**Crop-spraying quadcopter, 20 litres**

**Who and why**
- Contractors and mid-size farms spray small, wet or steep fields that a tractor can't enter. One person drives the drone out in a pickup, sprays, refills and moves on.

**Job**
- Carry 20 litres (20 kg) of spray liquid.
- Hover at least 8 minutes on one battery with a full tank.
- Loaded take-off mass 55 kg at most.
- Spray at least 4 L/min at 3 bar, through flat-fan tips colour-coded to ISO 10625.
- Hold height over the crop, detect obstacles ahead and give the pilot a forward view, also at dusk.

**Handling in the field**
- Packs down to 1.35 m by 1.2 m on the floor and 1.0 m high. One person, no tools, propeller blades left on.
- Tank and battery are each exchanged by a gloved hand without tools. The tank must not spill when it is taken off.
- Filler opening at least 80 mm clear, for pouring from a bucket.

**Ground**
- Stands on a 20° side slope with a full tank.
- Survives a landing at three times its loaded weight.
- Apart from the landing gear, nothing hangs lower than 130 mm above the ground, because of stubble.

**Environment**
- Rain, pesticide, strong sun, and a wash with a garden hose after each day.

**Volume and cost**
- 2,000 aircraft a year.
- Airframe, tank and landing gear together: 900 dollars to make. Drives, battery, pump and electronics are budgeted separately.
- Processes and suppliers are open.

The designer's answer:

**What has to be lifted**

I budget 27 kg for the aircraft with its battery. With 20 kg of liquid that makes 47 kg, or 115 N of thrust per rotor in hover. For gusts and climbing I want at least twice that, and size the structure for 260 N per rotor.

Rotor diameter settles the endurance. At 915 mm a disc has 0.66 m². The induced speed is √(115 / (2 × 1.2 × 0.66)) = 8.5 m/s, so the ideal power is about 980 W per rotor. With 68% overall efficiency the four take 5.8 kW. A 14-cell, 22 Ah pack holds 51.8 × 22 = 1,140 Wh. Using 80% of it gives 9.4 minutes. A 760 mm rotor needs about 7.0 kW and lasts 7.8 minutes, which misses the brief.

The motor is a 100 KV outrunner on direct drive, rated 5 N m continuous and 12 N m peak. Full thrust comes at 4,000 rpm, so hover is at 4,000 × √(115/260) = 2,660 rpm. With a blade efficiency of 0.75 the shaft needs 1.3 kW, or 4.7 N m. That is a thin margin, and the weight tallied below uses it up. Two 6001 ball bearings carry each rotor.

**Packing 2.7 metres into a pickup**

Open, the discs span about 2.66 m by 1.97 m. Each arm measures 732 mm from hinge to rotor, and the lamp at its end adds 69 mm. Folded down from a hinge 602 mm up, an arm hits the ground. Folded up, it reaches 1.4 m. If all four fold rearward, the rear tips lie 1,012 mm behind the tank's centre and the nose 358 mm ahead of it: 1,370 mm, just too long.

So the arms cross. The front pair folds back, the rear pair forward, all close beside the body. The rear hinges stand 55 mm higher, which leaves 15 mm between the 40 mm tubes. The packed length is 1,187 mm. The rear nozzle hangers would strike the front arms, so every hanger pivots through 90°. The rear ones then stick out sideways and make the packed width 1,080 mm. The blades swing inboard on their own pivots and stay on.

**Holding an arm straight**

Full thrust puts 260 × 0.732 = 190 N m on a hinge. The arm is a carbon tube, 40 mm outside and 36 inside. At the end of its support it sees 176 N m over a section modulus of 2,160 mm³, or 82 MPa, which its maker must confirm. An aluminium tube of that size yields only at 276 MPa, but weighs 0.2 kg more per arm.

A hinge bolt alone would rattle. The open arm therefore lies in a half shell on a die-cast stub, and a threaded sleeve screws over both. It tightens on a 30° cone on the arm and wedges it home. After under five turns the sleeve is free and slides outward. An O-ring keeps it from wandering. The stub's holes are the same from both sides, so one casting serves all four corners.

A stub on a plastic floor would bend that floor. I tie the tops of each pair of stubs with a 6 mm aluminium spar. The moment then becomes push in the spar and pull in the floor: 190 N m over 65 mm is 2.9 kN.

**A body around two things that lift out**

Tank and battery go in from above. A closed body under the tank would raise the liquid. Instead two tubs, front and rear, are joined by two 25 × 60 mm aluminium beams, and the tank hangs between them. Its wide top rests on the beams. Four corner guides take side loads, and two sprung catches hold it down.

The tubs could be carbon plates with spacers, but then each box, seal and screw boss is a separate part, and the 900 dollars go quickly. At 2,000 a year I mould the tubs in 30% glass-filled nylon with 3 mm walls. A mould of perhaps 30,000 dollars adds 15 dollars per aircraft in its first year. Two tubs also need smaller moulds than one shell 691 mm long. The price is draft on most walls, cored bosses, and brass sleeves under the M5 screws, since nylon creeps under their pull. ASA covers, which stand sunlight, close the tubs on foam gaskets.

The tank is blow-moulded HDPE with welded neck, sump, handle and feet. The neck's narrowest bore is 89 mm. The tank plugs onto a self-sealing coupling as it drops in. The battery runs down two ramped rails onto a shelf and plugs into a socket with floating contacts. A thumb latch holds it.

**Liquid**

An 015 tip gives 0.59 L/min at 3 bar. Four would give 2.4 L/min, so I fit eight, two on each arm: 4.7 L/min. A diaphragm pump of 8 L/min hangs under the nose, with a flow meter beside it. Hoses of 8 mm run along the arms to the hangers.

**Standing in stubble**

The skids stand 573 mm apart. Even with the centre of gravity at 640 mm, the aircraft tips only at atan(286/640) = 24°. The legs are 25 × 1.5 mm aluminium tube, leaning 15°. At three times 51 kg each foot takes 375 N. If the braces did nothing, the 144 mm offset would give 54 N m, or 88 MPa against a yield of 276. One skid alone makes it 176, but one foot alone 352, so that case must be worked out with the braces. The legs' sockets bolt through the tubs to the beams. Height and obstacle radars sit on the front brace, the lower one 148 mm above the ground. A camera with two lamps sits under the nose.

**Current**

Loaded hover draws 112 A. Each drive is wired for 42 A without end, in AWG10. The battery plugs into the rear board, and one pair of leads through each beam feeds the front board. Minus and pre-charge contacts mate first, so the controllers charge without a spark. Leads run inside the arms and enter the tubs through slit grommets.

**Building and mending it**

Stubs, front spar and beams go onto the front tub, then the rear tub closes the frame. Legs, pump set, boards and avionics follow, then the arms, and onto them the finished drives. The rear spar, covers and blades come next, and tank and battery drop in last. A drive comes off its arm with three clamp screws and two locating screws, once its leads are unplugged under the cover and freed from their sealed grommet. Pump and meter unscrew from below.

**Check against the brief**

The model that follows doesn't yet contain a motor with a higher continuous rating, a thicker front tub, a taller battery handle, FKM seals, coated windings, sun-stabilised plastics, or the strap and flight limits named below, and all hold up its release.

- Payload: 20 kg not shown yet. I estimate the tank at 20.4 litres, to be confirmed by filling, and enlarged if it holds less than 20.
- Hover: missed. On paper the battery lasts 9.4 minutes at 47 kg, but at the tallied weight the motors run over their continuous rating.
- Take-off mass: not settled, 47 kg by budget. A tally of all pieces runs nearer 31 kg dry, or 51 kg loaded. That is 4 kg under the limit, before heavier motors and tub, and gives about 8.3 minutes, but hover torque becomes 5.1 N m, just over the continuous rating. The first aircraft must be weighed. A burnt-out motor brings it down, so a type with a higher continuous rating must be chosen, its size settled by a heat run. On paper, hover at 52 kg still lasts 8.1 minutes, so the changed aircraft must weigh no more than that when loaded, and its hover must be timed at its true weight.
- Spray rate: 4.7 L/min at 3 bar by the tips' rating; the pump's delivery at that pressure is to be tested. The 015 tips are the green ISO size.
- Height hold, obstacle detection, view at dusk: fitted, to be tested.
- Packed size: met, 1,187 × 1,080 mm and about 867 mm high. No tools, blades on.
- Tank and battery exchange: no tools needed. The tank's handle leaves 111 × 47 mm for a gloved hand. The battery's is only 19 mm high inside, which misses, so it must be taller. Freedom from spills is to be tested.
- Filler: met, 89 mm.
- Slope: met, about 24°.
- Hard landing: the leg tubes pass on one skid, but on one foot may need a thicker wall. The moulded sockets and tees are to be tested.
- Ground clearance: met, 148 mm.
- Rain and washing: to be tested. The motors are ventilated, so water gets in and their windings must be ordered coated.
- Pesticide and sun: not shown. Oil-based sprays swell the EPDM seals, so the wetted ones must be FKM. Tank, caps, parking clips, lamp lenses and nylon parts need sun-stabilised grades.
- Cost: not costed. Every part must be priced against the 900 dollars. Moulded tubs, the shared stub casting, and sawn tube and extrusions serve it.

Some weak spots stay open, others need a change. With four rotors, losing one means a crash, so no drive has its own fuse. The buyer must be asked whether that will do or six rotors are needed. With four, the flight controller must be set to hold each flight to 7 m/s, to 5 m above the ground and to an area that the pilot marks at least 60 m from people. When a rotor fails, it must stop the other three within half a second, which is to be tested. Until then they can push the empty aircraft with 3 × 260 = 780 N, and that adds up to 780 / 31 × 0.5 = 13 m/s. Thrown at the worst angle down a 20° slope, it lands about 50 m away. Full thrust draws nearly 390 A, which the wiring bears only for seconds, so the flight controller must cut it back in time. At that thrust I estimate about 90 MPa in the front tub beside the leg seats and about 100 MPa in the hinge's half shell. Both need a load test. Moist nylon of this grade breaks at about 110 MPa, and lower in hot sun, so strength at full thrust is missed: the tub must first be thickened there, by how much has to be worked out. The parking clips hold about 10 N m against an expected 8 on a rough road. An arm that springs loose could hit someone beside the pickup, so a strap with a cam buckle, 25 mm wide and 2.5 m long, must come in the box. Fastened by hand, it runs through the tank's handle, round all four folded arms and under the tank. There, 0.2 m from the hinges, an arm pulls on it with 8 / 0.2 = 40 N.

design.py (build123d, millimetres) builds the pieces and their assembly, and ends with product, the parts list, where each made piece names the folder of its shop programs. Part 1 of 4:

FILE: design.py
"""A 20 litre crop-spraying quadcopter with cross-folding arms. The nose points to -y, the aircraft's left is +x."""

import math
from collections import defaultdict, namedtuple
from contextlib import contextmanager

from build123d import *


WALL, COVER_WALL, EDGE_R = 3, 2.5, 6  # walls
CORNER_R, CROSSING_R, ROOT_R = WALL / 2, 1, 0.8  # inside corners of mouldings: between walls, between ribs, and at the roots of ribs and bosses
DRAFT, LEAST_DRAFT, DIE_DRAFT, SHUT_OFF = 1, 0.6, 2, 3
CLEAR = {3: 3.4, 4: 4.5, 5: 5.5, 6: 6.6}  # ISO 273 clearance holes
WIDE_CLEAR = {3: 4, 4: 5}  # where a pattern spans a tub, its holes take up the scatter of the shrinkage
COUNTERSINK = {4: 9, 5: 11.2}  # for ISO 10642 heads
INSERT_LENGTH, RIVET_NUT_HOLE, RIVET_NUT_HEAD = 6, 6, 1

# Body. Its heights count from the belly.
BELLY = 560
TUB_X, BAY_Y = 162, 95
NOSE, CHEEK, FLANK = (0, -358, 158), (119, -324, 144), (TUB_X, -204, 94)
CHIN = [(0, -357, 144), (119, -323, 130), (0, -288, 0)]
JOWL_XS, JOWL_TOP, JOWL_BACK, FLUTE_XS = (54, 126), 60, -232, range(80, 117, 9)
GASKET, GASKET_W, FRONT_GASKET_FREE, REAR_GASKET_FREE = 2, 3.2, 3.3, 3  # closed-cell foam: squeezed height, width, free heights
SPAR_SEAL, SPAR_SEAL_SQUEEZE = 1, 0.3
COVER_SKIRT, RIDGE, CREASE = 7, (0, -177, 211), (100, -170, 200)
FRONT_COVER_SCREWS = [(100, -102, 98), (108, -313, 143), (40, -336, 152)]
REAR_RIM, REAR_DECK, HUMP_TOP = 125, 148, 174
HIP, RUMP, TAIL, TAIL_TIP = (TUB_X, 270), (60, 298), (56, 322), (0, 333)
REAR_FLOOR, TAIL_FLOOR = [(175, 0), (310, 62)], [(270, 54), (333, 104)]
HUMP_Y = 254
REAR_COVER_SCREWS, REAR_WELL_Z = [(100, 204), (42, 312)], 129
BATTERY_BAY = (119, 197)  # half width, rear wall
EAR_RIB_YS, EAR_RIB_TOP, FLOOR_RIB_TOP = (198, 226, 252), 78, 53  # they tie each rear ear's floor to the other's
FRONT_PILLAR, REAR_PILLAR, SPAR_PILLAR_AT = 35, 70, (140, -222)  # posts on beams and spar for the covers' side screws
BEAM_X, BEAM_W, BEAM_H, BEAM_WALL, BEAM_LENGTH = 141.5, 25, 60, 2, 330
BUNG_LENGTH, BUNG_DEPTH, BUNG_X, BUNG_BORES = 9, 6, -4.3, [(9, 11), (3.4, -11)]  # diameter and height for the mains and the signals
LIMITER_D, LIMITER_BORE, LIMITER_HEAD = 8, 5.2, (12, 1)  # headed sleeves that keep the M5 screws' pull off the nylon
LEG_SQUEEZE, LEG_LIMITER_LEAD = 0.2, 0.5  # a leg bolt squeezes socket and tub before its limiter meets the beam
CRUSH_D, CRUSH_WALL, CRUSH_LENGTH, CRUSH_HOLE = 8, 1, BEAM_H - BEAM_WALL, 8.2  # sleeves round the leg bolts
GUIDE_Y, GUIDE_R, GUIDE_LAND, GUIDE_LEAD, GUIDE_WALL = 79, 34.5, 14, 8, 2.4
CATCH_SCREWS, CATCH_W, CATCH_T, CATCH_ROOT = [(s * 12, 11) for s in (1, -1)], 44, 2.6, 17
DETENT_X, DETENT_Z, DETENT_R = 126, 48, 7  # the groove in the tank that the catches spring into
DIVIDER_T, DIVIDER_X, DIVIDER_Z = 2, 150, (67, 124)
DIVIDER_SCREWS = [(s * 141, z) for s in (1, -1) for z in (92, 114)]
RAIL_X, RAIL_W, RAIL_H, RAIL_TOP, RAIL_SCREWS = 100, 12, 11, 152, (80, 110)
BATTERY_HEAD, BATTERY_TOP = 153, 177
LATCH_W, LATCH_H, LATCH_T, LATCH_HOOK, LATCH_ROOT, LATCH_TOP, LATCH_SCREWS = 20, 10, 2.8, 5, 104, 205, (76, 95)
SHELF_T, SHELF_W, SHELF_Z, SHELF_LIP, SHELF_TOP = 3, 110, -90, -116, 66
TONGUE_W, TONGUE_SCREWS = 36, [(s * 10, -109) for s in (1, -1)]  # the shelf's front hangs on the divider
SHELF_SCREWS = [(s * 25, z) for s in (1, -1) for z in (36, 56)]
CLIP_Y, CLIP_SCREW_Y, CLIP_SEAT, CLIP_FOOT = 122, 13, 167, 4.2
CLIP_BORE_R, CLIP_WALL, CLIP_HALF, CLIP_JAW_ROOT = 20.2, 2.7, 15, (-8, 20)
CLIP_LIP_ANGLE, CLIP_FLARE, CLIP_LIP = 50, 35, 11

# Arms. In an arm's frame x runs outward from the hinge, and y to the side that it folds to.
ARM_D, ARM_BORE, ARM_REACH = 40, 36, 732
HINGE_X, HINGE_OFFSET = 212, 16
FRONT_HINGE_Y, FRONT_ARM_Z, FRONT_SWEEP = -204, 42, -24
REAR_HINGE_Y, REAR_ARM_Z, REAR_SWEEP = 211, 97, 25.6
EAR_POCKET_R = 0.8  # small, since three walls meet there and would sink
EAR, EAR_EDGE_R, EAR_MOUTH = [(-70, -78), (13, -34), (13, 34), (-100, 56)], 2, (-35, -27.4)
EAR_FLOOR, EAR_PLATE, EAR_KNEE, EAR_SCREWS = 4.5, 2.5, 207, [(-20, -20), (-33, 22)]
REAR_EAR_SCREWS = [(-13, -40.2), (-47, 38.9)]  # they hold the rear spar down on the walls of each ear
STUB_BACK, STUB_FACE, STUB_END, STUB_HALF, STUB_SEAT, STUB_SIDE = -54, 14, 54, 26, 30, 27
STUB_SCREWS = [(-8, -14), (-42, 16), (-30, -14)]
# A spar ties the tops of each pair of stubs together, so that an arm's moment reaches the tub as a pull in its floor
SPAR_T, SPAR_GAP = 6, 0.2
SPAR_EDGE = 0.3  # the rear spar's edges are broken on both faces; the chamfer is not drawn
SPAR_TOP = STUB_SEAT + SPAR_T
FRONT_SPAR_Y, FRONT_SPAR_NECK, REAR_SPAR_Y, REAR_SPAR_NECK = (-236, -179), -196, (186, 257), 210
LEAD_SLOT, FRONT_SLOT_Y, REAR_SLOT_Y = (14, 28), -195, 209  # an XT90 passes
GROMMET_X, GROMMET_LIP, GROMMET_BORE, AERIAL_BORE = (158.4, 162.9), 1.5, 9.6, (2.4, 9.5)
AERIAL_AT, AERIAL_HOLE, AERIAL_STUD, AERIAL_TAIL = (-24, 3), 10, 6.5, 19
CRADLE_R, PIVOT_BORE, PIVOT_ACCESS = 20.15, 8.05, 19
SHELL_TIP_Y, SHELL_ROOT_Y, SHELL_ROOT_R = 1, 11, 6  # the edges of the stub's half shell climb to its cheeks, and meet them in a radius
LOCK_FACE, LOCK_LENGTH, LOCK_BORE_END = STUB_FACE + 1, 59, 41
LOCK_TRAVEL = 90  # under five turns free the sleeve; it is then slid on, clear of the parking clip
CONE_D, CONE_LENGTH, CONE_LEAD, CONE_ANGLE, CONE_SHOULDER = 53, 12, 2.4, 30, 48.5  # the sleeve tightens on this cone
LOCK_RING, CONE_GROOVE, SLEEVE_LAND = (49, 2.5), (49.2, 3.4, 3.2), 53.4  # an O-ring in the cone brakes the sleeve, tight or not
LOCK_D, LOCK_ROOT, LOCK_PLAY, LOCK_PITCH, LOCK_GROOVE, LOCK_FROM, LOCK_TO = 58, 54.6, 0.3, 6, 3.2, 24.5, 42  # square thread
EYE_R, BUSH_D, BUSH_LENGTH, PLUG_END, PLUG_BORE = 12.5, 11, 40.2, 74, 28
ROOT_SCREWS = (26, 44)
HOSE_CLIP_AT, HOSE_DROP = 275, 33

# Drives. x counts from the rotor's axis, z from the arm's.
CLAMP_R, CLAMP_BORE, CLAMP_HALF, CLAMP_TOP = 23, 40.1, 48, 23
LUG_Y, LUG_BOTTOM, LUG_SCREW_Z, SLIT = 8, -34, -28.5, 2
CLAMP_SCREWS, TUBE_END, LEAD_HOLE = (-38, -20, -2), 8, (26, 24)
KEY_SCREW_X, KEY_PAD = -29, 24  # a screw on each side enters the tube, sets the rotor upright and keeps the drive on
TRAY, TRAY_TOP, TRAY_WALL = (-83, 50, 34), 46, 2
TRAY_SCREWS = [(x, s * 17) for x in (-38, 4) for s in (1, -1)]
LID_SCREWS = [(x, s * 28) for x in (-60, 36) for s in (1, -1)]
BASE_D, BASE_TOP, VENTS, VENT_TOP = 100, 49, 24, 56
PHASE_HOLE, POD_GROMMET = (29, 13), (13, 17)  # the grommet's bore and neck
POD_GASKET, POD_SQUEEZE, TRAY_GASKET_W = 0.8, 0.2, 1.6
STATOR_D, STATOR_BORE, STATOR_Z, STATOR_H = 96, 36, 59, 20
BEARING_BORE, BEARING_D, BEARING_W, BEARING_ZS = 12, 28, 8, (51, 71)  # 6001
TOWER_TOP, TOWER_LIP, CIRCLIP_GROOVE = 82, 23, (29.4, 1.3)  # groove to DIN 472
BEARING_SEAT, PRELOAD_GAP, SHAFT_END = BEARING_D + 0.02, 1.4, BEARING_ZS[0] + 0.3  # the shaft ends short, so that its screw clamps the inner rings
TOWER_FLOOR = BEARING_ZS[0] - PRELOAD_GAP
BELL_D, BELL_SPIGOT, BELL_RIM, BELL_TOP, RING_Z = 104, 101, 83, 93, VENT_TOP + 1
JOURNAL_D, SHAFT_SEAT, SHAFT_HEAD = BEARING_BORE + 0.01, 15, 18  # the journal is 12 m5
HUB_SCREWS = [(x, y) for x in (8, -8) for y in (14, -14)]
HUB_T, STRAP_T, BLADE_PIVOT, BLADE_ROOT, BLADE_BOSS = 8, 3, 27, 9, 40
BLADE_WASHER, BLADE_SHIM, BLADE_BUSH, WAVE_GAP = 0.5, 1, 12, 0.4  # the blade's lift can press the wave washer flat without setting it
BLADE_STACK = BLADE_ROOT + 2 * BLADE_WASHER + BLADE_SHIM + WAVE_GAP
BLADE_EYE, BLADE_WEB, BLADE_RIM = (10.6, 13.6), 4.4, 6  # a groove between these radii cores the boss round its eye
BLADE_SWING = (-112, 138)
BLADE = [  # distance from the pivot, leading edge, trailing edge, thickness, pitch angle
    (0, 16, -16, 5.6, 0), (18, 17, -19, 5.7, 0), (46, 18, -30, 5.8, 13), (72, 22, -44, 5.7, 21), (105, 24, -49, 5.6, 21), (160, 23, -44, 5.2, 18),
    (230, 20, -37, 4.5, 15), (300, 17, -30, 3.8, 13), (365, 14, -24, 3, 11), (410, 10, -20, 2.5, 10), (430.5, 2, -15, 2, 10)]
LENS_FLANGE, LENS_LENGTH, LAMP_D, LENS_RIBS = 3, 20, 34, (0, 90, 180, 225, 315)
LENS_SCREWS = [(s * 18, 18) for s in (1, -1)]
LAMP_LEAD_Y = -9
ESC = (-76, -14, 21, 30)  # from, to, half width, underside

# Spray hangers. z counts from their pivot.
HANGER_AT, HANGER_PIVOT, ADAPTER_LENGTH, ADAPTER_SCREW_X = 626, (-36, -8), 38, 14
HANGER_EYE_R, HANGER_EYE_W, HANGER_EYE_END = 11.5, 18, -44  # the hanger swings up for folding
FRICTION_T, FRICTION_SQUEEZE = 1.5, 0.3  # rubber washers beside the eye
STEM_D, STEM_WALL, STEM_PLAY, STEM_Z, STEM_SCREWS = 18, 1.5, 0.2, (-18, -131), (-34, -115)
FORK_TOP, FORK_BOTTOM, FORK_SPAN, FORK_KNEE, FORK_END = -106, -167, 99, -181, -215
FORK_CORNER_R = 1.2  # inside its channels
HANGER_TEE, TEE_HOLE, TEE_REACH = (-20, -133), 11, 19
NOZZLE_VALVE, NOZZLE_CAP, NOZZLE_TIP, NOZZLE_BARB = -229, -244, -276, (-15, -195)

# Landing gear.
TRACK, SKID_D, SKID_WALL, SKID_LENGTH, TUBE_WALL = 573, 20, 2, 800, 1.5
SKID_CHAMFER = 0.4
FOAM_D, FOAM_LENGTH = 48, 212
LEG_D, LEG_LENGTH, LEG_Y, LEG_LEAN = 25, 520, 130, 15
BRACE_D, BRACE_Z = 20, 192
TEE_WALL, TEE_GAP, TEE_GRIP, TEE_RUN, TEE_LENGTH, TEE_LUG, TEE_SCREW, TEE_STOP = 3.5, 0.4, 0.04, 44, 46, 4.5, 6, 4
SOCKET_LENGTH, SOCKET_FLANGE, SOCKET_BOLT_Y, SOCKET_LUGS, SOCKET_LUG_OUT, SOCKET_LUG_Y = 58, 5, 23.5, (34, 50), 19.5, 6
SKID_Z = FOAM_D / 2
LEAN = math.tan(math.radians(LEG_LEAN))
SOCKET_X = TRACK / 2 - (BELLY - SKID_Z) * LEAN
BOLT_OUT, BOLT_SEAT = 4.5, 4.8  # the leg bolts stand outboard in the beam, and leave a duct beside them
BOLT_X = SOCKET_X + BOLT_OUT
SOCKET_STOP = (BELLY - SKID_Z) / math.cos(math.radians(LEG_LEAN)) - SKID_D / 2 - TEE_STOP - LEG_LENGTH
BRACE_X = TRACK / 2 - (BRACE_Z - SKID_Z) * LEAN
BRACE_LENGTH = 2 * round(BRACE_X - LEG_D / 2 - TEE_STOP - 0.5)
BRACKET_T, BRACKET_X, BRACKET_BOTTOM, BRACKET_TOP, BRACKET_FOOT = 2, 64, -25, 60, 30
SADDLE_X, SADDLE_LENGTH, SADDLE_SCREW, SADDLE_FACE, SADDLE_SLIT, SADDLE_BACK = 52, 22, 15, -13, (-7, -5), 1
RADAR_SCREWS, GROUND_RADAR_SCREWS = [(s * 24, 50) for s in (1, -1)], [(s * 28, 21) for s in (1, -1)]

# Tank, in the body's frame.
TANK_WALL, TANK_R, TANK_BOTTOM, TANK_LEDGE, TANK_Y = 3, 8, -254, WALL + BEAM_H, 90
TANK_PLAN = [(20, -48), (34, -76), (98, -76), (122, -53), (122, 53), (98, 76)]
TANK_SHOULDER, TANK_BROW, TANK_RIDGE_Y, TANK_BACK_Z = [(165, 135), (100, 238)], [(-TANK_Y, 104), (-176, 217)], -50, 232
TANK_PANEL = [(-44, 34), (120, 22), (120, 98), (-30, 98)]  # a recess in each shoulder: y, and the way up the slope
NECK_AT, NECK_TILT, NECK_D, NECK_H, FILLER_D = (0, -112, 240), 14, 100, 48, 94
NECK_PITCH, NECK_TURNS, NECK_RIB_Z, NECK_RIB = 8, 1.5, 21, (2.5, 3.6, 2.2)  # the moulded thread's height, foot and crest
CAP_BORE, CAP_GROOVE_D, CAP_GROOVE, CAP_RELIEF = 100.6, 105.8, 4, (-13, -6)  # cut on the lathe
CAP_RELIEF_D, CAP_CHAMFER = CAP_GROOVE_D + 0.2, 3
CAP_H, CAP_R, CAP_SEAL, DRAIN_SEAL = 32, 66, 2, 1.6
SUMP_D, SUMP_BORE, SUMP_PITCH, SUMP_TOP, SUMP_END, DRAIN_H = 40, 30.6, 2, -258, -285, 22
SUMP_THREAD, DRAIN_MOUTH = 18.5, 6.5
DRAIN_SEAT, STRAINER_SEAT = (18.75, 4.5), (16.3, 3.9)  # radius and depth
FOOT_AT, FOOT_D, FOOT_H = (85, 40), 46, 37
HANDLE_ENDS, HANDLE_HEIGHTS, HANDLE_W, HANDLE_BAR = (0, 133), (52, 72), 24, 11  # the opening is 111 by 47
COUPLING_Y, SPIGOT_D = -68, 16

# Spray set and electrics, in the body's frame.
PUMP_AT, METER_AT, PUMP_MOTOR_D = (-70, -200), (70, -200), 52
UNIT_SCREW, UNIT_FLANGE, UNIT_BOSS = (39, 20), 8, 9.5
PORT_Z, SUCTION_Z, PORT_R, FITTING_LENGTH = -63, -40, 33, 18
SIDE_TEE, SIDE_TEE_SCREW = (120, -150, -13), 13
P_CLIP, P_CLIP_YS, P_CLIP_Z = (11, 5), (-30, 30), WALL - RIVET_NUT_HEAD  # the hose's place beside and below the screw
COUPLING_SCREWS = [(s * 24, 30) for s in (1, -1)]
CAMERA_AT, CAMERA_SCREWS, CAMERA_LEAD = (0, -317, 0), [(s * 16, -262) for s in (1, -1)], (0, -250)
RADAR_LEAD = (-88, -118)
BOARD_T = 2
FRONT_BOARD_AT, FRONT_BOARD, FRONT_BOARD_SCREWS = (0, -137, 12), (150, 54), [(x, y) for x in (52, -52) for y in (21, -21)]
REAR_BOARD_AT, REAR_BOARD, REAR_BOARD_SCREWS = (0, 243, 60), (150, 70), [(x, y) for x in (42, -42) for y in (29, -29)]
DAMPER_D, DAMPER_NECK, DAMPER_T = 8, 5.3, 2  # the rear board floats on rubber, and follows the socket
DRIVE_AMPS = 42  # without end, at 1.3 times the thrust of loaded hover
SOCKET_Y, SOCKET_TOP, SOCKET_SIZE, SOCKET_PINS = 226, 150, (64, 19), [(18, 8), (-18, 8), (0, 2)]
SOCKET_SCREWS = [(s * 43, SOCKET_Y) for s in (1, -1)]  # its flange hangs under the rear spar
BLADE_XS, PLUS_BLADE, LEADING_BLADE = range(-24, 25, 8), 20, 30  # minus and pre-charge mate first
DATA_XS, DATA_Y, DATA_HOLE = (-6, -3, 3, 6), SOCKET_Y + 7.8, 1
SPARK_AT, SPARK_SCREW = (0, 308, 108), 27
DECK_T, DECK_X, DECK_Y = 2, 86, (-304, -208)  # avionics plate
DECK_Z = FRONT_ARM_Z + SPAR_TOP + DECK_T
DECK_SCREWS, DECK_FEET = [(s * 38, -298) for s in (1, -1)], [(s * 42, -213) for s in (1, -1)]
AVIONICS_Y, AVIONICS_X, TIE_HOLE = -243, 64, (96, -204)

CUT, KEEP = Mode.SUBTRACT, Mode.INTERSECT
X, Y, Z = Vector(1, 0, 0), Vector(0, 1, 0), Vector(0, 0, 1)
SIDES = (1, -1)
LEG_WAY = Vector(LEAN, 0, -1).normalized()
SUCTION_WAY = (Vector(0, COUPLING_Y) - Vector(PUMP_AT)).normalized()
NECK = Pos(NECK_AT) * Rot(NECK_TILT, 0, 0)
NECK_THREAD_PLANE = Plane.XY.rotated((0, 0, 90))  # the thread starts and ends on the mould's parting
CAP_GROOVE_Z = NECK_RIB_Z - NECK_PITCH / 4 - NECK_H - CAP_SEAL + 0.35  # its lower wall bears on the thread

Arm = namedtuple("Arm", "name side front hand fold frame")


def arm(name, side, front):
    """hand is 1 where the arm folds anticlockwise; frame lies in the body's frame."""
    y, z, sweep = (FRONT_HINGE_Y, FRONT_ARM_Z, FRONT_SWEEP) if front else (REAR_HINGE_Y, REAR_ARM_Z, REAR_SWEEP)
    hand = side if front else -side
    frame = Pos(side * HINGE_X, y, z) * Rot(0, 0, sweep if side > 0 else 180 - sweep) * Pos(0, -hand * HINGE_OFFSET, 0)
    return Arm(name, side, front, hand, 90 + abs(sweep), frame)


ARMS = [arm("front right", -1, True), arm("front left", 1, True), arm("rear left", 1, False), arm("rear right", -1, False)]
FRONT_ARMS, REAR_ARMS = ARMS[:2], ARMS[2:]


# Features. Each adds to, cuts or trims the part that is being built.

def level(z):
    return Plane.XY.offset(z)


def oblong(x0, x1, y0, y1):
    return [(x0, y0), (x1, y0), (x1, y1), (x0, y1)]


def paired(points):
    """The points and their mirror images across x = 0, in order round an outline."""
    return [*points, *((-p[0], *p[1:]) for p in reversed(points) if p[0])]


def at_height(points, z):
    return [(x, y, z) for x, y in points]


def at_depth(points, y):
    return [(x, y, z) for x, z in points]


def point(frame, *p):
    return (frame * Pos(*p)).position


def polygon(points, mode=Mode.ADD):
    clockwise = sum(a[0] * b[1] - a[1] * b[0] for a, b in zip(points, [*points[1:], points[0]])) < 0
    Polygon(*(points[::-1] if clockwise else points), align=None, mode=mode)


def pad(plane, outline, height, r=0, taper=0, both=False, mode=Mode.ADD, end_r=0):
    """An outline with corners of radius r, extruded; it narrows by taper away from the plane, and end_r rounds its far end."""
    with BuildPart() as feature:
        with BuildSketch() as sketch:
            polygon(outline)
            if r:
                fillet(sketch.vertices(), r)
        extrude(amount=abs(height), taper=taper)
        if end_r:
            fillet(feature.edges().group_by(Axis.Z)[-1], end_r)
        if both or height < 0:
            mirror(about=Plane.XY, mode=Mode.ADD if both else Mode.REPLACE)
    add(plane.location * feature.part, mode=mode)


def block(x0, x1, y0, y1, z0, z1, r=0, mode=Mode.ADD):
    pad(level(z0), oblong(x0, x1, y0, y1), z1 - z0, r, mode=mode)


def turned(profile, at=(0, 0, 0), along=Z, mode=Mode.ADD):
    """A profile of (radius, height), revolved."""
    with BuildPart() as feature:
        with BuildSketch(Plane.XZ):
            polygon(profile)
        revolve(axis=Axis.Z)
    add(Plane(Vector(at), z_dir=along).location * feature.part, mode=mode)


def rod(at, along, d, length, taper=0, mode=Mode.ADD):
    """A round boss or hole, d across at its start, at a point or at each of a list."""
    end = d / 2 - length * math.tan(math.radians(taper))
    planes = [Plane(Vector(p), z_dir=along) for p in (at if isinstance(at, list) else [at])]
    add([Solid.make_cone(d / 2, end, length, plane) if taper else Solid.make_cylinder(d / 2, length, plane) for plane in planes], mode=mode)


def hole(at, along, d, depth, taper=0):
    rod(at, along, d, depth, taper, CUT)


def blind_hole(at, along, d, thread, core, depth):
    """A tapped hole that ends in the drill's point."""
    turned([(0, 0), (d / 2, 0), (d / 2, thread), (core / 2, thread), (core / 2, depth - 0.3 * core), (0, depth)], at, along, CUT)


def barrel(at, along, d, length, bore):
    """A boss for a tube, whose ends lean back from the bore so that it draws sideways."""
    turned([(0, 0), (bore / 2 - 0.5, 0), (d / 2, 1.2), (d / 2, length - 1.2), (bore / 2 - 0.5, length), (0, length)], at, along)


def blend(solid, r, mode=Mode.ADD, below=math.inf):
    """Adds or cuts a solid, and rounds the seam that it makes, up to a height."""
    add(solid, mode=mode)
    if r:
        fillet(edges(Select.NEW).filter_by(lambda edge: edge.center().Z < below), r)


def round_crossings():
    """Rounds the upright corners between the last rib and those before it."""
    fillet(edges(Select.NEW).filter_by(lambda edge: abs((edge % 0.5).Z) > 0.9), CROSSING_R)


def insert_bosses(tops, within, room):
    """Cored bosses for M3 inserts, which stand on the floor of the room."""
    with BuildPart() as bosses:
        rod(tops, -Z, 8.4, 60, -LEAST_DRAFT)
        add(within, mode=KEEP)
    with BuildPart() as cores:
        rod(tops, -Z, 4, INSERT_LENGTH + 0.5)
        rod(tops, -Z, 3.8, 40, LEAST_DRAFT)
        add(room, mode=KEEP)
    blend(bosses.part, ROOT_R)
    add(cores.part, mode=CUT)


def facet(a, b, c, inside):
    """The plane through three points, facing away from a point inside."""
    a, b, c = Vector(a), Vector(b), Vector(c)
    normal = (b - a).cross(c - a)
    return Plane(a, z_dir=normal if normal.dot(a - Vector(inside)) > 0 else -normal)


def wall(a, b, draft, inside):
    """The upright plane through an edge; with draft it leans in on its way down."""
    inward = -facet(a, b, Vector(a) - Z, inside).z_dir
    return facet(a, b, Vector(a) - Z + inward * math.tan(math.radians(draft)), inside)


def slope(a, b, inside):
    """The plane along x through two points (y, z)."""
    return facet((0, *a), (0, *b), (1, *a), inside)


def underside(z):
    return Plane((0, 0, z), z_dir=-Z)


def mirrored(*planes):
    return [*planes, *(Plane((-p.origin.X, p.origin.Y, p.origin.Z), z_dir=(-p.z_dir.X, p.z_dir.Y, p.z_dir.Z)) for p in planes)]


def faceted(planes, inset=0, r=0):
    """The solid behind all the planes, with edges of radius r; inset gives the room inside a wall."""
    r = max(r - inset, 0) if r else 0
    solid = Solid.make_box(1600, 1600, 1600, Plane((-800, -800, -800)))
    for plane in planes:
        solid = solid.split(plane.offset(-inset - r), Keep.BOTTOM)
    return solid.offset_3d(None, r) if r else solid


# Body

FRONT_MIDDLE, REAR_MIDDLE, OPEN_TOP = (0, -200, 120), (0, 280, 120), 220


def front_sides(draft):
    return mirrored(wall(CHEEK, FLANK, draft, FRONT_MIDDLE), wall(FLANK, (TUB_X, -BAY_Y, FLANK[2]), draft, FRONT_MIDDLE))


def on_jowl(x):
    """A point of the line where a jowl stands out from the chin."""
    return facet(*CHIN, FRONT_MIDDLE).intersect(Axis((x, 0, JOWL_TOP), Y))


def front_hull(inset=0):
    inner, outer = (on_jowl(x) for x in JOWL_XS)
    behind = (inner + outer) / 2 + Y * 30
    jowl = [wall(inner, outer, DRAFT, behind), wall(inner, inner + Y, 16, behind), wall(outer, outer + Y, DRAFT, behind)]
    back = wall((0, -BAY_Y, FLANK[2]), (1, -BAY_Y, FLANK[2]), LEAST_DRAFT if inset else 0, FRONT_MIDDLE)
    chin = facet(*CHIN, FRONT_MIDDLE)
    corner = level(JOWL_TOP).intersect(chin.intersect(front_sides(LEAST_DRAFT)[0]))
    nose = mirrored(wall(NOSE, CHEEK, 3, FRONT_MIDDLE), chin, facet(CHEEK, Vector(CHEEK) + X + Y, corner, FRONT_MIDDLE).offset(-1))
    with BuildPart() as hull:
        add(faceted([underside(0), level(JOWL_TOP + 25), Plane((0, JOWL_BACK, 0), z_dir=Y), *jowl], inset, EDGE_R))
        mirror(about=Plane.YZ)
        blend(faceted([underside(0), level(OPEN_TOP), back, *nose, *front_sides(LEAST_DRAFT)], inset, EDGE_R), 0 if inset else CORNER_R)
    return hull.part


def above_front_rim(lift=0):
    """All that lies over the front tub's rim, which climbs toward the nose."""
    return Pos(0, 0, lift) * faceted([underside(FLANK[2]), slope(NOSE[1:], FLANK[1:], (0, 0, OPEN_TOP))])


def rear_sides(draft):
    corners = [(x, y, REAR_RIM) for x, y in ((TUB_X, BAY_Y), HIP, RUMP)]
    return mirrored(*(wall(a, b, draft, REAR_MIDDLE) for a, b in zip(corners, corners[1:])))


def tail_sides(draft):
    corners = [(x, y, REAR_RIM) for x, y in ((TAIL[0], HUMP_Y), TAIL, TAIL_TIP)]
    return mirrored(*(wall(a, b, draft, REAR_MIDDLE) for a, b in zip(corners, corners[1:])))


def cross_wall(y, draft):
    return wall((0, y, REAR_RIM), (1, y, REAR_RIM), draft, REAR_MIDDLE)


def battery_bay(grown=0, draft=0, r=0):
    x, y = BATTERY_BAY
    inside, corner = (0, BAY_Y, 0), (x, y, REAR_RIM)
    return faceted([wall((0, y, REAR_RIM), corner, draft, inside), *mirrored(wall(corner, (x + 1.5, BAY_Y, REAR_RIM), draft, inside))], -grown, r)


def rear_hull(inset=0):
    lean, nook_r = (LEAST_DRAFT, 0) if inset else (0, CORNER_R)
    with BuildPart() as hull:
        add(faceted([underside(0), slope(*REAR_FLOOR, REAR_MIDDLE), level(OPEN_TOP), cross_wall(BAY_Y, lean), cross_wall(RUMP[1], DRAFT), *rear_sides(LEAST_DRAFT)], inset, EDGE_R))
        blend(faceted([slope(*TAIL_FLOOR, REAR_MIDDLE), level(OPEN_TOP - 20), cross_wall(TAIL_FLOOR[0][0], DRAFT), *tail_sides(DRAFT)], inset, EDGE_R), nook_r)
        blend(battery_bay(inset, -lean, nook_r / 2), inset / 2, CUT)
    return hull.part


def above_rear_rim(mode=CUT):
    """The ears stand a gasket higher than the rim."""
    pad(level(REAR_RIM), oblong(-TUB_X - 1.5, TUB_X + 1.5, 0, 400), OPEN_TOP, taper=-10, mode=mode)


def ear_plan(a, outline):
    return [tuple(point(a.frame, x, a.hand * y, 0))[:2] for x, y in outline]


def ear(a, bottom, top, inset=0, draft=DRAFT, r=0):
    """The corner of a tub that carries a hinge stub; heights from the arm's axis. r rounds its lower edge."""
    z = a.frame.position.Z
    with BuildPart() as feature:
        with BuildSketch() as plan:
            polygon(ear_plan(a, EAR))
            fillet(plan.vertices(), EDGE_R)
            if grown := (top - STUB_SEAT) * math.tan(math.radians(draft)) - inset:
                offset(amount=grown)
        extrude(amount=top - bottom, taper=draft)
        if r:
            fillet(feature.edges().group_by(Axis.Z)[-1], r)
        mirror(about=level((z + top) / 2), mode=Mode.REPLACE)
    return feature.part


def ear_top(a):
    return SPAR_TOP if a.front else STUB_SEAT


def over_ear(a):
    """The room above an ear, in which the tub's side draws upward."""
    return ear(a, ear_top(a), 100, -1, SHUT_OFF)


def ear_pocket(a, facing):
    with BuildPart() as pocket:
        add(ear(a, -STUB_SEAT, ear_top(a), WALL))
        add(facing, mode=CUT)
        if not a.front:
            rod(on_ear(a, REAR_EAR_SCREWS, STUB_SEAT), -Z, 9.4, 2 * STUB_SEAT + 1, -LEAST_DRAFT, CUT)  # leaves the posts for the spar's screws
        fillet(pocket.edges() - pocket.faces().sort_by(Axis.Z)[-1].edges(), EAR_POCKET_R)
    return pocket.part


def ear_mouth(a, top, mode=CUT):
    """The open corner that the arm swings through. Its sides lean, since the mould's halves shut on each other there."""
    x, y = (side - (STUB_SEAT + top) * math.tan(math.radians(SHUT_OFF)) for side in EAR_MOUTH)
    mouth = [(0, y), (30, y), (30, 60), (x, 60), (x, 10)]
    pad(level(a.frame.position.Z + top), ear_plan(a, mouth), -STUB_SEAT - top, taper=SHUT_OFF, mode=mode)


def on_ear(a, points, z):
    return [point(a.frame, u, a.hand * v, z) for u, v in points]


def slot_middle(a):
    return Vector(a.side * sum(GROMMET_X) / 2, FRONT_SLOT_Y if a.front else REAR_SLOT_Y, a.frame.position.Z)


def ear_slots(a, mode=CUT):
    """The ways through the tub's side: one for the leads and, at the front, one for the spar."""
    side, (_, y, z), (width, height) = Plane.YZ.offset(a.side * (TUB_X + 2)), slot_middle(a), LEAD_SLOT
    pad(side, oblong(y - width / 2, y + width / 2, z - height / 2, z + height / 2), -7 * a.side, 6, DRAFT, mode=mode)
    if a.front:
        gap = SPAR_GAP + 0.1
        pad(side, oblong(FRONT_SPAR_Y[0] - gap, FRONT_SPAR_Y[1] + SPAR_GAP, z + STUB_SEAT - gap, z + SPAR_TOP + gap), -19 * a.side, taper=LEAST_DRAFT, mode=mode)


def tower_niche(top, y, mode=CUT):
    x, inward, floor = top[0], math.copysign(10.4, top[1] - y), 3.5 if y < 0 else 17
    pad(Plane.XZ.offset(-y), oblong(x - 3.6, x + 3.6, floor, top[2] - 10), -inward, 1.5, DRAFT, mode=mode, end_r=1.2)


def towers(tops, y, rim, within):
    """Bosses for M3 inserts on the wall at y, cored from its outside."""
    with BuildPart() as solid:
        for x, middle, z in tops:
            pad(level(rim), oblong(x - 6, x + 6, middle - 6, middle + 6), -rim, 1, -LEAST_DRAFT)
            rod((x, middle, rim), Z, 8.2, z - rim, DRAFT)
        add(within, mode=KEEP)
    blend(solid.part, ROOT_R, below=rim - 1)
    hole(tops, -Z, 4, INSERT_LENGTH + 1.5)
    for top in tops:
        tower_niche(top, y)


def add_ears(arms, sides, room):
    """Adds the ears to a solid hull, and hollows both."""
    facing = faceted(sides(-LEAST_DRAFT), -0.1)
    for a in arms:
        blend(ear(a, -STUB_SEAT - EAR_FLOOR, ear_top(a), r=EAR_EDGE_R), CORNER_R, below=a.frame.position.Z + STUB_HALF)
        if a.front:
            add(over_ear(a) & facing)
        add(ear_pocket(a, facing), mode=CUT)
        ear_mouth(a, ear_top(a) + 1)
        ear_slots(a)
    add(room, mode=CUT)


def clip_seats(a, x=CLIP_SEAT):
    return [(a.side * x, (-CLIP_Y if a.front else CLIP_Y) + s * CLIP_SCREW_Y, a.frame.position.Z) for s in SIDES]


def frame_seats(arms, end):
    """What both tubs have: beam sockets, leg bolts, stub screws and the bosses of the parking clips. end is -1 at the front."""
    for a in arms:
        x = a.side * BEAM_X
        block(x - BEAM_W / 2 - 0.2, x + BEAM_W / 2 + 0.2, end * BAY_Y, end * (BAY_Y + 8), WALL, WALL + BEAM_H + 0.3, mode=CUT)
        hole([(a.side * BOLT_X, end * LEG_Y + s * SOCKET_BOLT_Y, 0) for s in SIDES], Z, LIMITER_D + 0.2, WALL)
        rod(clip_seats(a), -a.side * X, 10, CLIP_SEAT - TUB_X + 2, -3)
        hole(clip_seats(a), -a.side * X, 5, INSERT_LENGTH + 0.5)
        hole(on_ear(a, STUB_SCREWS, -STUB_SEAT), -Z, LIMITER_D - 0.08, EAR_FLOOR)
        hole(point(a.frame, 0, a.hand * HINGE_OFFSET, -STUB_SEAT), -Z, PIVOT_ACCESS, EAR_FLOOR, -DRAFT)


def unit_screws(at):
    return [(at[0] + i * UNIT_SCREW[0], at[1] + k * UNIT_SCREW[1]) for i in SIDES for k in SIDES]


UNIT_SCREWS = unit_screws(PUMP_AT) + unit_screws(METER_AT)
SIDE_TEE_SCREWS = [(s * (SIDE_TEE[0] - SIDE_TEE_SCREW), SIDE_TEE[1]) for s in SIDES]
FRONT_TOWERS, REAR_TOWERS = paired(FRONT_COVER_SCREWS[:1]), at_height(paired(REAR_COVER_SCREWS[:1]), REAR_WELL_Z)
FRONT_BOSSES = [*paired(FRONT_COVER_SCREWS[1:]), *((x, y, DECK_Z - DECK_T) for x, y in DECK_SCREWS),
                *(tuple(Vector(FRONT_BOARD_AT) + Vector(p)) for p in FRONT_BOARD_SCREWS)]
REAR_BOSSES = [*at_height(paired(REAR_COVER_SCREWS[1:]), REAR_WELL_Z), *((s * SPARK_SCREW, *SPARK_AT[1:]) for s in SIDES),
               *(tuple(Vector(REAR_BOARD_AT) + Vector(*p, -DAMPER_T)) for p in REAR_BOARD_SCREWS)]
FRONT_PILLARS = paired([(BOLT_X, -LEG_Y, WALL + BEAM_H + FRONT_PILLAR), (*SPAR_PILLAR_AT, FRONT_ARM_Z + SPAR_TOP + FRONT_PILLAR)])
REAR_PILLARS = paired([(BOLT_X, LEG_Y, WALL + BEAM_H + REAR_PILLAR)])
FRONT_WELLS, REAR_WELLS = paired(FRONT_COVER_SCREWS) + FRONT_PILLARS, at_height(paired(REAR_COVER_SCREWS), REAR_WELL_Z) + REAR_PILLARS
LID_POSTS = [at for a in REAR_ARMS for at in on_ear(a, REAR_EAR_SCREWS, STUB_SEAT)]


def make_front_tub():
    within, room = front_hull(WALL / 2), front_hull(WALL)
    with BuildPart() as ribs:
        for outline in (oblong(-170, 170, -171.2, -168.8), oblong(-170, 170, -238.2, -235.8)):
            pad(level(1), outline, 12, taper=DRAFT)
        for s in SIDES:
            pad(level(1), oblong(s * 21, s * 23.4, -320, -170), 12, taper=DRAFT)
            round_crossings()
            pad(level(1), oblong(s * 125.4, s * 128, -170, -BAY_Y), 18, taper=DRAFT)
        add(within, mode=KEEP)
    with BuildPart() as tub:
        add(front_hull())
        flutes = [Vector(s * x, on_jowl(x).Y + 1, JOWL_TOP + 5) for x in FLUTE_XS for s in SIDES]
        rod(flutes, Vector(0, math.tan(math.radians(DRAFT)), -1), 5, JOWL_TOP - 2)
        add_ears(FRONT_ARMS, front_sides, room)
        add(above_front_rim(), mode=CUT)
        blend(ribs.part, ROOT_R)
        frame_seats(FRONT_ARMS, -1)
        insert_bosses(FRONT_BOSSES, within, room)
        towers(FRONT_TOWERS, -BAY_Y, FLANK[2], within)
        rod(at_height(UNIT_SCREWS, UNIT_BOSS), -Z, 9.4, UNIT_BOSS - 1, -DRAFT)
        fillet(tub.edges(Select.NEW), ROOT_R)
        hole(at_height(UNIT_SCREWS, 0), Z, 5, INSERT_LENGTH + 1.2)
        for d, places in ((PUMP_MOTOR_D + 1, [PUMP_AT]), (CLEAR[3], CAMERA_SCREWS + SIDE_TEE_SCREWS), (11, [METER_AT, CAMERA_LEAD, RADAR_LEAD])):
            hole(at_height(places, WALL), -Z, d, WALL, -DRAFT)
        hole(at_depth(COUPLING_SCREWS, -BAY_Y), -Y, CLEAR[4], 5)
    return tub.part


def make_rear_tub():
    within, room = rear_hull(WALL / 2), rear_hull(WALL)
    with BuildPart() as ribs:
        for y in EAR_RIB_YS:
            inner = 0 if y > BATTERY_BAY[1] + WALL else BATTERY_BAY[0] + 1
            for s in SIDES:
                pad(level(EAR_RIB_TOP), oblong(s * inner, s * 170, y - 1.3, y + 1.3), -EAR_RIB_TOP, taper=-LEAST_DRAFT)
        pad(Plane.XZ.offset(-210), paired([(81, FLOOR_RIB_TOP), (148, EAR_RIB_TOP + 1)]), -100, mode=CUT)
        for x in (-78, 0, 78):
            pad(level(1), oblong(x - 1.5, x + 1.5, BATTERY_BAY[1], 300), FLOOR_RIB_TOP - 1, taper=LEAST_DRAFT)
            round_crossings()
        add(within, mode=KEEP)
    with BuildPart() as tub:
        add(rear_hull())
        add_ears(REAR_ARMS, rear_sides, room)
        above_rear_rim()
        blend(ribs.part, ROOT_R)
        frame_seats(REAR_ARMS, 1)
        hole(LID_POSTS, -Z, 5, INSERT_LENGTH + 3)
        hole([at - Z * (INSERT_LENGTH + 5.5) for at in LID_POSTS], -Z, 4.8, 2 * STUB_SEAT - INSERT_LENGTH, -LEAST_DRAFT)
        insert_bosses(REAR_BOSSES, within, room)
        towers(REAR_TOWERS, BATTERY_BAY[1], REAR_RIM, within)
        hole(at_depth(DIVIDER_SCREWS, BAY_Y) + at_depth(SHELF_SCREWS, BATTERY_BAY[1]), Y, CLEAR[4], 5)
    return tub.part


def front_outline(draft):
    return [wall((0, -BAY_Y, FLANK[2]), (1, -BAY_Y, FLANK[2]), draft, FRONT_MIDDLE), *mirrored(wall(NOSE, CHEEK, draft, FRONT_MIDDLE)), *front_sides(draft)]


def front_hood(inset=0):
    nose, cheek, flank, heel = (Vector(p) + Z * COVER_SKIRT for p in (NOSE, CHEEK, FLANK, (TUB_X, -BAY_Y, FLANK[2])))
    roof = [facet(*corners, FRONT_MIDDLE) for corners in ((nose, cheek, RIDGE), (cheek, flank, CREASE), (flank, heel, CREASE))]
    return faceted([underside(60), *front_outline(-2), *mirrored(*roof), slope((heel.Y, heel.Z), CREASE[1:], FRONT_MIDDLE)], inset, EDGE_R)


def screw_well(x, y, z, skin):
    """A sunken seat for an M3 screw, hanging from a cover's skin."""
    with BuildPart() as well:
        rod((x, y, z), Z, 10.6, 70, -DRAFT)
        add(skin, mode=KEEP)
    add(well.part)
    hole((x, y, z + 2), Z, 6.6, 70, -DRAFT)
    hole((x, y, z), Z, WIDE_CLEAR[3], 2)


def make_front_cover():
    skin = front_hood(1)
    with BuildPart() as cover:
        add(front_hood())
        add(front_hood(COVER_WALL), mode=CUT)
        add(above_front_rim(GASKET), mode=KEEP)
        for place in FRONT_WELLS:
            screw_well(*place, skin)
    return cover.part


def make_front_gasket():
    squeeze = (FRONT_GASKET_FREE - GASKET) / 2  # by the tub's rim, and as much by the cover's
    with BuildPart() as gasket:
        add(faceted(front_outline(0)))
        add(faceted(front_outline(0), GASKET_W), mode=CUT)
        add(above_front_rim(-squeeze), mode=KEEP)
        add(above_front_rim(GASKET + squeeze), mode=CUT)
    return gasket.part


def rear_hood(inset=0):
    eaves = [Vector(x, y, REAR_RIM + COVER_SKIRT) for x, y in ((TUB_X, BAY_Y), HIP, RUMP)]
    bevels = [wall(a, b, -45, REAR_MIDDLE) for a, b in zip(eaves, eaves[1:])]
    hump = [level(HUMP_TOP), slope((305, HUMP_TOP), (TAIL_TIP[1], REAR_DECK), REAR_MIDDLE),
            *mirrored(wall((TAIL[0], 0, HUMP_TOP - 14), (TAIL[0], 1, HUMP_TOP - 14), -40, REAR_MIDDLE))]
    nook_r = 0 if inset else CORNER_R
    with BuildPart() as hood:
        add(faceted([underside(100), level(REAR_DECK), cross_wall(BAY_Y, -2), cross_wall(RUMP[1], -2), *rear_sides(-2), *mirrored(*bevels)], inset, EDGE_R))
        blend(faceted([underside(110), *hump, cross_wall(HUMP_Y, -4), *tail_sides(-2)], inset, EDGE_R), nook_r)
        blend(battery_bay(inset, 2, nook_r), inset / 2, CUT)
    return hood.part


def spar_saddle(squeeze=0):
    """The outline (y, z) of the cover's notch over the rear spar."""
    (front, back), low, high = REAR_SPAR_Y, REAR_ARM_Z + STUB_SEAT, REAR_ARM_Z + SPAR_TOP + SPAR_SEAL + squeeze
    return [(front - 5 - 2 * squeeze, low), (back + 5 + 2 * squeeze, low), (back + SPAR_SEAL + squeeze, high), (front - SPAR_SEAL - squeeze, high)]


def make_rear_cover():
    skin = rear_hood(1)
    with BuildPart() as cover:
        add(rear_hood())
        add(rear_hood(COVER_WALL), mode=CUT)
        split(bisect_by=level(REAR_RIM + GASKET), keep=Keep.TOP)
        for s in SIDES:
            pad(Plane.YZ.offset(s * (TUB_X + 1)), spar_saddle(), -10 * s, mode=CUT)
        for place in REAR_WELLS:
            screw_well(*place, skin)
        pad(level(REAR_DECK), socket_outline(1.5), -COVER_WALL, 4, 2, mode=CUT)
    return cover.part


def make_spar_seal():
    with BuildPart() as seal:
        pad(Plane.XY, spar_saddle(SPAR_SEAL_SQUEEZE), 3, both=True)
        block(*REAR_SPAR_Y, REAR_ARM_Z, REAR_ARM_Z + SPAR_TOP, -3, 3, mode=CUT)
    return seal.part


def socket_outline(grown=0):
    x, y = (size / 2 + grown for size in SOCKET_SIZE)
    return oblong(-x, x, SOCKET_Y - y, SOCKET_Y + y)


def make_socket_seal():
    """A collar that stands on the rear spar, hugs the battery socket and is squeezed by the cover."""
    low, high = REAR_ARM_Z + SPAR_TOP, REAR_DECK - COVER_WALL + 1.5
    with BuildPart() as seal:
        pad(level(low), socket_outline(4), high - low, 7, 2)
        pad(level(low), socket_outline(-0.2), high - low, 2.8, mode=CUT)
    return seal.part


def make_rear_gasket():
    x, y = BATTERY_BAY
    with BuildPart() as gasket:
        with BuildSketch() as band:
            polygon(paired([(x, y), (x + 1.5, BAY_Y), (TUB_X, BAY_Y), HIP, (TAIL[0], RUMP[1] + 1), TAIL, TAIL_TIP]))
            fillet(band.vertices().filter_by(lambda v: v.Y != y), 4)
            offset(amount=0.4, kind=Kind.INTERSECTION)
            offset(amount=-GASKET_W, mode=CUT)
        extrude(amount=REAR_GASKET_FREE, dir=Z)
    return gasket.part


def countersink(at, d, depth):
    turned([(0, 0), (COUNTERSINK[d] / 2, 0), (CLEAR[d] / 2, (COUNTERSINK[d] - CLEAR[d]) / 2), (CLEAR[d] / 2, depth), (0, depth)], at, -Z, CUT)


def spar_screws(arms):
    return [at for a in arms for at in on_ear(a, STUB_SCREWS, SPAR_TOP)]


FRONT_SPAR_TAPS = [*(at for a in FRONT_ARMS for at in on_ear(a, EAR_SCREWS, SPAR_TOP)), *at_height(DECK_FEET + paired([SPAR_PILLAR_AT]), FRONT_ARM_Z + SPAR_TOP)]
REAR_SPAR_HOLES = [(WIDE_CLEAR[4], [at + Z * SPAR_T for at in LID_POSTS]), (CLEAR[4], at_height(SOCKET_SCREWS, REAR_ARM_Z + SPAR_TOP))]
REAR_SPAR_SCREWS = [at for _, screws in REAR_SPAR_HOLES for at in screws]


def front_spar_blank():
    (front, back), z = FRONT_SPAR_Y, FRONT_ARM_Z + STUB_SEAT
    with BuildPart() as spar:
        pad(level(z), paired([(200, front), (205, front + 10), (190, back), (140, back), (110, FRONT_SPAR_NECK)]), SPAR_T, 4)
        for a in FRONT_ARMS:
            hole(on_ear(a, [AERIAL_AT], STUB_SEAT), Z, 14, SPAR_T)
        hole(at_height(paired([TIE_HOLE]), z), Z, 6, SPAR_T)
    return spar.part


def make_front_spar():
    with BuildPart() as spar:
        add(front_spar_blank())
        for at in spar_screws(FRONT_ARMS):
            countersink(at, 5, SPAR_T)
        hole(FRONT_SPAR_TAPS, -Z, 3, SPAR_T)
    return spar.part


def rear_spar_blank():
    """Its ends are the lids of the rear ears, and bear on their rims."""
    (front, back), z, beside = REAR_SPAR_Y, REAR_ARM_Z + STUB_SEAT, TUB_X + 1.5
    with BuildPart() as spar:
        with BuildSketch(level(z)) as plan:
            for a in REAR_ARMS:
                polygon(ear_plan(a, EAR))
            Rectangle(2 * beside, 800, mode=CUT)
            polygon(paired([(122, REAR_SPAR_NECK), (140, front), (beside + 5, front), (beside + 5, back)]))
            fillet(plan.vertices().filter_by(lambda v: abs(abs(v.X) - beside) > 1), EDGE_R)
            fillet(plan.vertices().filter_by(lambda v: abs(abs(v.X) - beside) < 0.01), 1.5)
        extrude(amount=SPAR_T)
        pad(level(z), socket_outline(0.5), SPAR_T, 3.5, mode=CUT)
        for a in REAR_ARMS:
            hole(on_ear(a, [(0, HINGE_OFFSET)], STUB_SEAT), Z, PIVOT_ACCESS, SPAR_T)
    return spar.part


def make_rear_spar():
    with BuildPart() as spar:
        add(rear_spar_blank())
        for at in spar_screws(REAR_ARMS):
            countersink(at, 5, SPAR_T)
        for d, screws in REAR_SPAR_HOLES:
            hole(screws, -Z, d, SPAR_T)
    return spar.part


def lead_grommet(*bores):
    # Slit from its bores to its rim, it closes round the leads once their plugs have passed the slot; the slit is not drawn
    (width, height), half = LEAD_SLOT, (GROMMET_X[1] - GROMMET_X[0]) / 2
    with BuildPart() as grommet:
        for grown, z, length, taper in ((2, -half, -GROMMET_LIP, 0), (0.2, -half, 2 * half, 0), (1, half, GROMMET_LIP, 35)):  # flange, neck, barb
            x, y = width / 2 + grown, height / 2 + grown
            pad(level(z), oblong(-x, x, -y, y), length, 6 + grown, taper)
        for d, up in bores:
            hole((0, up, -10), Z, d, 20)
    return grommet.part


def make_front_grommet():
    return lead_grommet((GROMMET_BORE, 0), AERIAL_BORE)


def make_rear_grommet():
    return lead_grommet((GROMMET_BORE, 0))


def under_ear_plate(lift=0, mode=CUT):
    """Beyond the spar the plate dips, to let the folded rear arm pass over it."""
    z = FRONT_ARM_Z + SPAR_TOP + lift
    pad(Plane.XZ, paired([(EAR_KNEE + 80, 0), (EAR_KNEE + 80, z - 20), (EAR_KNEE, z)]), 400, mode=mode)

def ear_plate(a):
    with BuildPart() as plate:
        pad(level(FRONT_ARM_Z + STUB_SEAT - 1), ear_plan(a, EAR), 12, EDGE_R, DRAFT)
        under_ear_plate(EAR_PLATE, KEEP)
        under_ear_plate()
        add(faceted(front_sides(DRAFT), -2), mode=CUT)
        for d, points in ((CLEAR[3], EAR_SCREWS), (PIVOT_ACCESS, [(0, HINGE_OFFSET)]), (8.2, [AERIAL_AT])):
            hole(on_ear(a, points, STUB_SEAT), Z, d, SPAR_T + EAR_PLATE, -LEAST_DRAFT)
    return plate.part


def make_right_ear_plate():
    return ear_plate(FRONT_ARMS[0])


def make_left_ear_plate():
    return ear_plate(FRONT_ARMS[1])


BEAM_Z = WALL + BEAM_H / 2
BEAM_BOLT_YS = [end * LEG_Y + s * SOCKET_BOLT_Y for end in SIDES for s in SIDES]
BEAM_RIVET_NUTS = [(-BEAM_W / 2, y, z - BEAM_Z) for y, z in (*((end * GUIDE_Y, BEAM_Z) for end in SIDES), *CATCH_SCREWS)]
BEAM_TAPS = [(BOLT_X - BEAM_X, end * LEG_Y, BEAM_H / 2) for end in SIDES]


def make_side_beam():
    """Its origin is the middle of the section; x points outboard."""
    with BuildPart() as beam:
        with BuildSketch(Plane.XZ):
            Rectangle(BEAM_W, BEAM_H)
            Rectangle(BEAM_W - 2 * BEAM_WALL, BEAM_H - 2 * BEAM_WALL, mode=CUT)
        extrude(amount=BEAM_LENGTH / 2, both=True)
        for way, d in ((Z, CRUSH_HOLE), (-Z, CLEAR[5])):
            hole([(BOLT_X - BEAM_X, y, 0) for y in BEAM_BOLT_YS], way, d, BEAM_H / 2)
        hole(BEAM_RIVET_NUTS, X, RIVET_NUT_HOLE, BEAM_WALL)
        hole([(0, y, -BEAM_H / 2) for y in P_CLIP_YS], Z, RIVET_NUT_HOLE, BEAM_WALL)
        hole(BEAM_TAPS, -Z, 3, BEAM_WALL)
    return beam.part


def make_beam_bung():
    # It holds the leads clear of the beam's sawn end. Its bores are slit to the rim; the slits are not drawn
    x, y = (size / 2 - BEAM_WALL + 0.2 for size in (BEAM_W, BEAM_H))
    with BuildPart() as bung:
        pad(Plane.XY, oblong(-x, x, -y, y), BUNG_LENGTH / 2, 1, DRAFT, both=True)
        for d, up in BUNG_BORES:
            hole((BUNG_X, up, -BUNG_LENGTH), Z, d, 2 * BUNG_LENGTH)
    return bung.part


EAR_LIMITER, LEG_LIMITER = ((LIMITER_D, LIMITER_BORE, LIMITER_HEAD[1] + grip) for grip in (EAR_FLOOR, BOLT_SEAT + WALL - LEG_SQUEEZE))


def limiter(d, bore, length, **end):
    with BuildPart() as sleeve:
        add([bush(d, bore, length, **end), ring(LIMITER_HEAD[0], bore, 0, LIMITER_HEAD[1])])
    return sleeve.part


def make_ear_limiter():
    return limiter(*EAR_LIMITER)


def make_leg_limiter():
    return limiter(*LEG_LIMITER, lead=LEG_LIMITER_LEAD)


def make_crush_sleeve():
    return tube(CRUSH_D, CRUSH_WALL, CRUSH_LENGTH)


def guide_body(inset=0):
    half, r, corner = BEAM_H / 2, GUIDE_R - inset, GUIDE_Y - BAY_Y
    with BuildPart() as body:
        turned([(0, -half), (r - GUIDE_LEAD, -half), (r, -GUIDE_LAND), (r, GUIDE_LAND), (r - GUIDE_LEAD, half), (0, half)], Y * corner, X)
        pad(Plane.XY, oblong(inset + 1 - half, half - 1 - inset, corner + 0.3 + inset, GUIDE_R), GUIDE_R + 1, taper=DRAFT, mode=KEEP)
    return body.part


def make_tank_guide():
    """A quarter round in each corner of the bay, with a lead-in at both ends, that bears on the trunk's cut corner. z points away from the beam."""
    with BuildPart() as guide:
        add(guide_body())
        with BuildPart(mode=CUT) as hollow:
            add(guide_body(GUIDE_WALL))
            fillet(hollow.edges() - hollow.edges().group_by(Axis.Z)[0], GUIDE_WALL / 2)
        with BuildPart():
            rod(Z * RIVET_NUT_HEAD, Z, 12.6, GUIDE_R, -DRAFT)
            add(guide_body(1), mode=KEEP)
        fillet(guide.edges(Select.NEW), ROOT_R)
        hole(Z * (RIVET_NUT_HEAD + WALL), Z, 8.4, GUIDE_R, -DRAFT)
        hole((0, 0, 0), Z, CLEAR[4], GUIDE_R)
    return guide.part


def make_tank_catch():
    """A leaf on the beam, whose round nose holds the tank down until it is pulled by its handle. x points away from the beam, y up."""
    foot, back, half, r = RIVET_NUT_HEAD, 4, CATCH_W / 2, DETENT_R - 0.05
    leaf = [(foot - 1, 5), (foot + CATCH_T + 0.1, 5), (foot + CATCH_T + 0.1, CATCH_ROOT), (back + CATCH_T, DETENT_Z - 6), (back + CATCH_T, DETENT_Z),
            (back + 1.5, DETENT_Z), (back, DETENT_Z - 6), (foot - 1, CATCH_ROOT - 8)]
    with BuildPart() as catch:
        turned([(0, -half), (r - 0.25, -half), (r, 0), (r - 0.25, half), (0, half)], (BEAM_X - BEAM_W / 2 - DETENT_X, DETENT_Z, 0))
        pad(Plane.XY, oblong(back + 1, 20, 0, 80), half, taper=LEAST_DRAFT, both=True, mode=KEEP)
        pad(Plane.XY, leaf, half, taper=LEAST_DRAFT, both=True)
        split(bisect_by=Plane.YZ.offset(foot), keep=Keep.TOP)
        hole([(0, z, y) for y, z in CATCH_SCREWS], X, CLEAR[4], 5)
    return catch.part


def make_divider():
    with BuildPart() as divider:
        with BuildSketch() as plate:
            polygon(paired([(TONGUE_W / 2, SHELF_LIP), (TONGUE_W / 2, DIVIDER_Z[0]), *((DIVIDER_X, z) for z in DIVIDER_Z)]))
            fillet(plate.vertices(), 4)
            with Locations(*paired([(52, sum(DIVIDER_Z) / 2)])), GridLocations(38, 22, 2, 2):
                SlotOverall(30, 10, mode=CUT)
            with Locations(*DIVIDER_SCREWS, *TONGUE_SCREWS, *((0, z) for z in LATCH_SCREWS), *((s * RAIL_X, z) for s in SIDES for z in RAIL_SCREWS)):
                Circle(CLEAR[4] / 2, mode=CUT)
        extrude(amount=DIVIDER_T)
    return divider.part


def make_battery_guide():
    """A rail on the divider, pointed and ramped at its top, that a groove of the battery runs on."""
    low, high, half = *DIVIDER_Z, RAIL_W / 2
    with BuildPart() as rail:
        pad(Plane.XY, paired([(half, low), (half, high + 14), (2.5, RAIL_TOP)]), RAIL_H, 1.5, DRAFT)
        pad(Plane.YZ, [(high + 3, RAIL_H), (RAIL_TOP + 1, 1.2), (RAIL_TOP + 1, RAIL_H)], RAIL_W, both=True, mode=CUT)
        pad(Plane.XY, oblong(-3, 3, high + 6, high + 13), 4.5, 1, DRAFT, mode=CUT)
        for ends in ((low + 2.2, RAIL_SCREWS[0] - 4.6), (RAIL_SCREWS[0] + 4.6, RAIL_SCREWS[1] - 4.6), (RAIL_SCREWS[1] + 4.6, high + 4)):
            pad(Plane.XY, oblong(-3, 3, *ends), RAIL_H - WALL, 1, DRAFT, mode=CUT)
        for y in RAIL_SCREWS:
            hole((0, y, 0), Z, 5, RAIL_H - WALL)
    return rail.part


LATCH_BACK = [(DIVIDER_Z[0] - 1, 0), (LATCH_ROOT - 2, 0), (LATCH_ROOT - 1, LATCH_H - LATCH_T - 1), (LATCH_ROOT + 1, LATCH_H - LATCH_T), (LATCH_TOP + 1, LATCH_H - LATCH_T)]


def make_battery_latch():
    """A leaf on the divider, whose hook snaps over the battery; the thumb of the hand that lifts the battery pushes it off."""
    hook, half = BATTERY_TOP + 0.5, LATCH_W / 2
    face = [(LATCH_TOP + 1, LATCH_H), (hook + 15, LATCH_H), (hook + 2.5, LATCH_H + LATCH_HOOK), (hook + 0.1, LATCH_H + LATCH_HOOK), (hook, LATCH_H), (DIVIDER_Z[0] - 1, LATCH_H)]
    with BuildPart() as latch:
        pad(Plane.XY, oblong(-half, half, DIVIDER_Z[0], LATCH_TOP), LATCH_H + LATCH_HOOK, 3, DRAFT)
        pad(Plane.YZ, LATCH_BACK + face, LATCH_W, both=True, mode=KEEP)
        pockets = [oblong(s * 4.8, s * 7.8, DIVIDER_Z[0] + 2.4, LATCH_ROOT - 4) for s in SIDES]
        for outline in (*pockets, oblong(-3, 3, LATCH_SCREWS[0] + 4.6, LATCH_SCREWS[1] - 4.6), oblong(-3, 3, DIVIDER_Z[0] + 2.2, LATCH_SCREWS[0] - 4.4)):
            pad(Plane.XY, outline, LATCH_H - LATCH_T, 1, DRAFT, mode=CUT)
        pad(level(LATCH_H + LATCH_HOOK), oblong(-6.5, -1.5, hook + 2.8, hook + 14), -LATCH_HOOK, 1, DRAFT, mode=CUT)
        pad(level(LATCH_H + LATCH_HOOK), oblong(1.5, 6.5, hook + 2.8, hook + 14), -LATCH_HOOK, 1, DRAFT, mode=CUT)
        hole([(0, y, 0) for y in LATCH_SCREWS], Z, 5, INSERT_LENGTH + 1.5)
    return latch.part


def bent_strip(path, t, width):
    """A sheet along x whose middle follows the path (y, z), bent to an inside radius of one thickness."""
    with BuildSketch(Plane.YZ) as section:
        with BuildLine():
            FilletPolyline(*path, radius=1.5 * t)
        trace(line_width=t)
    extrude(section.sketch, amount=width / 2, both=True)


SHELF_PATH = [(BAY_Y + SHELF_T / 2, SHELF_LIP), *((y, SHELF_Z - SHELF_T / 2) for y in (BAY_Y + SHELF_T / 2, BATTERY_BAY[1] - SHELF_T / 2)), (BATTERY_BAY[1] - SHELF_T / 2, SHELF_TOP)]
BRACKET_PATH = [(SADDLE_FACE - BRACKET_T / 2, BRACKET_TOP), (SADDLE_FACE - BRACKET_T / 2, BRACKET_BOTTOM), (BRACKET_FOOT, BRACKET_BOTTOM)]
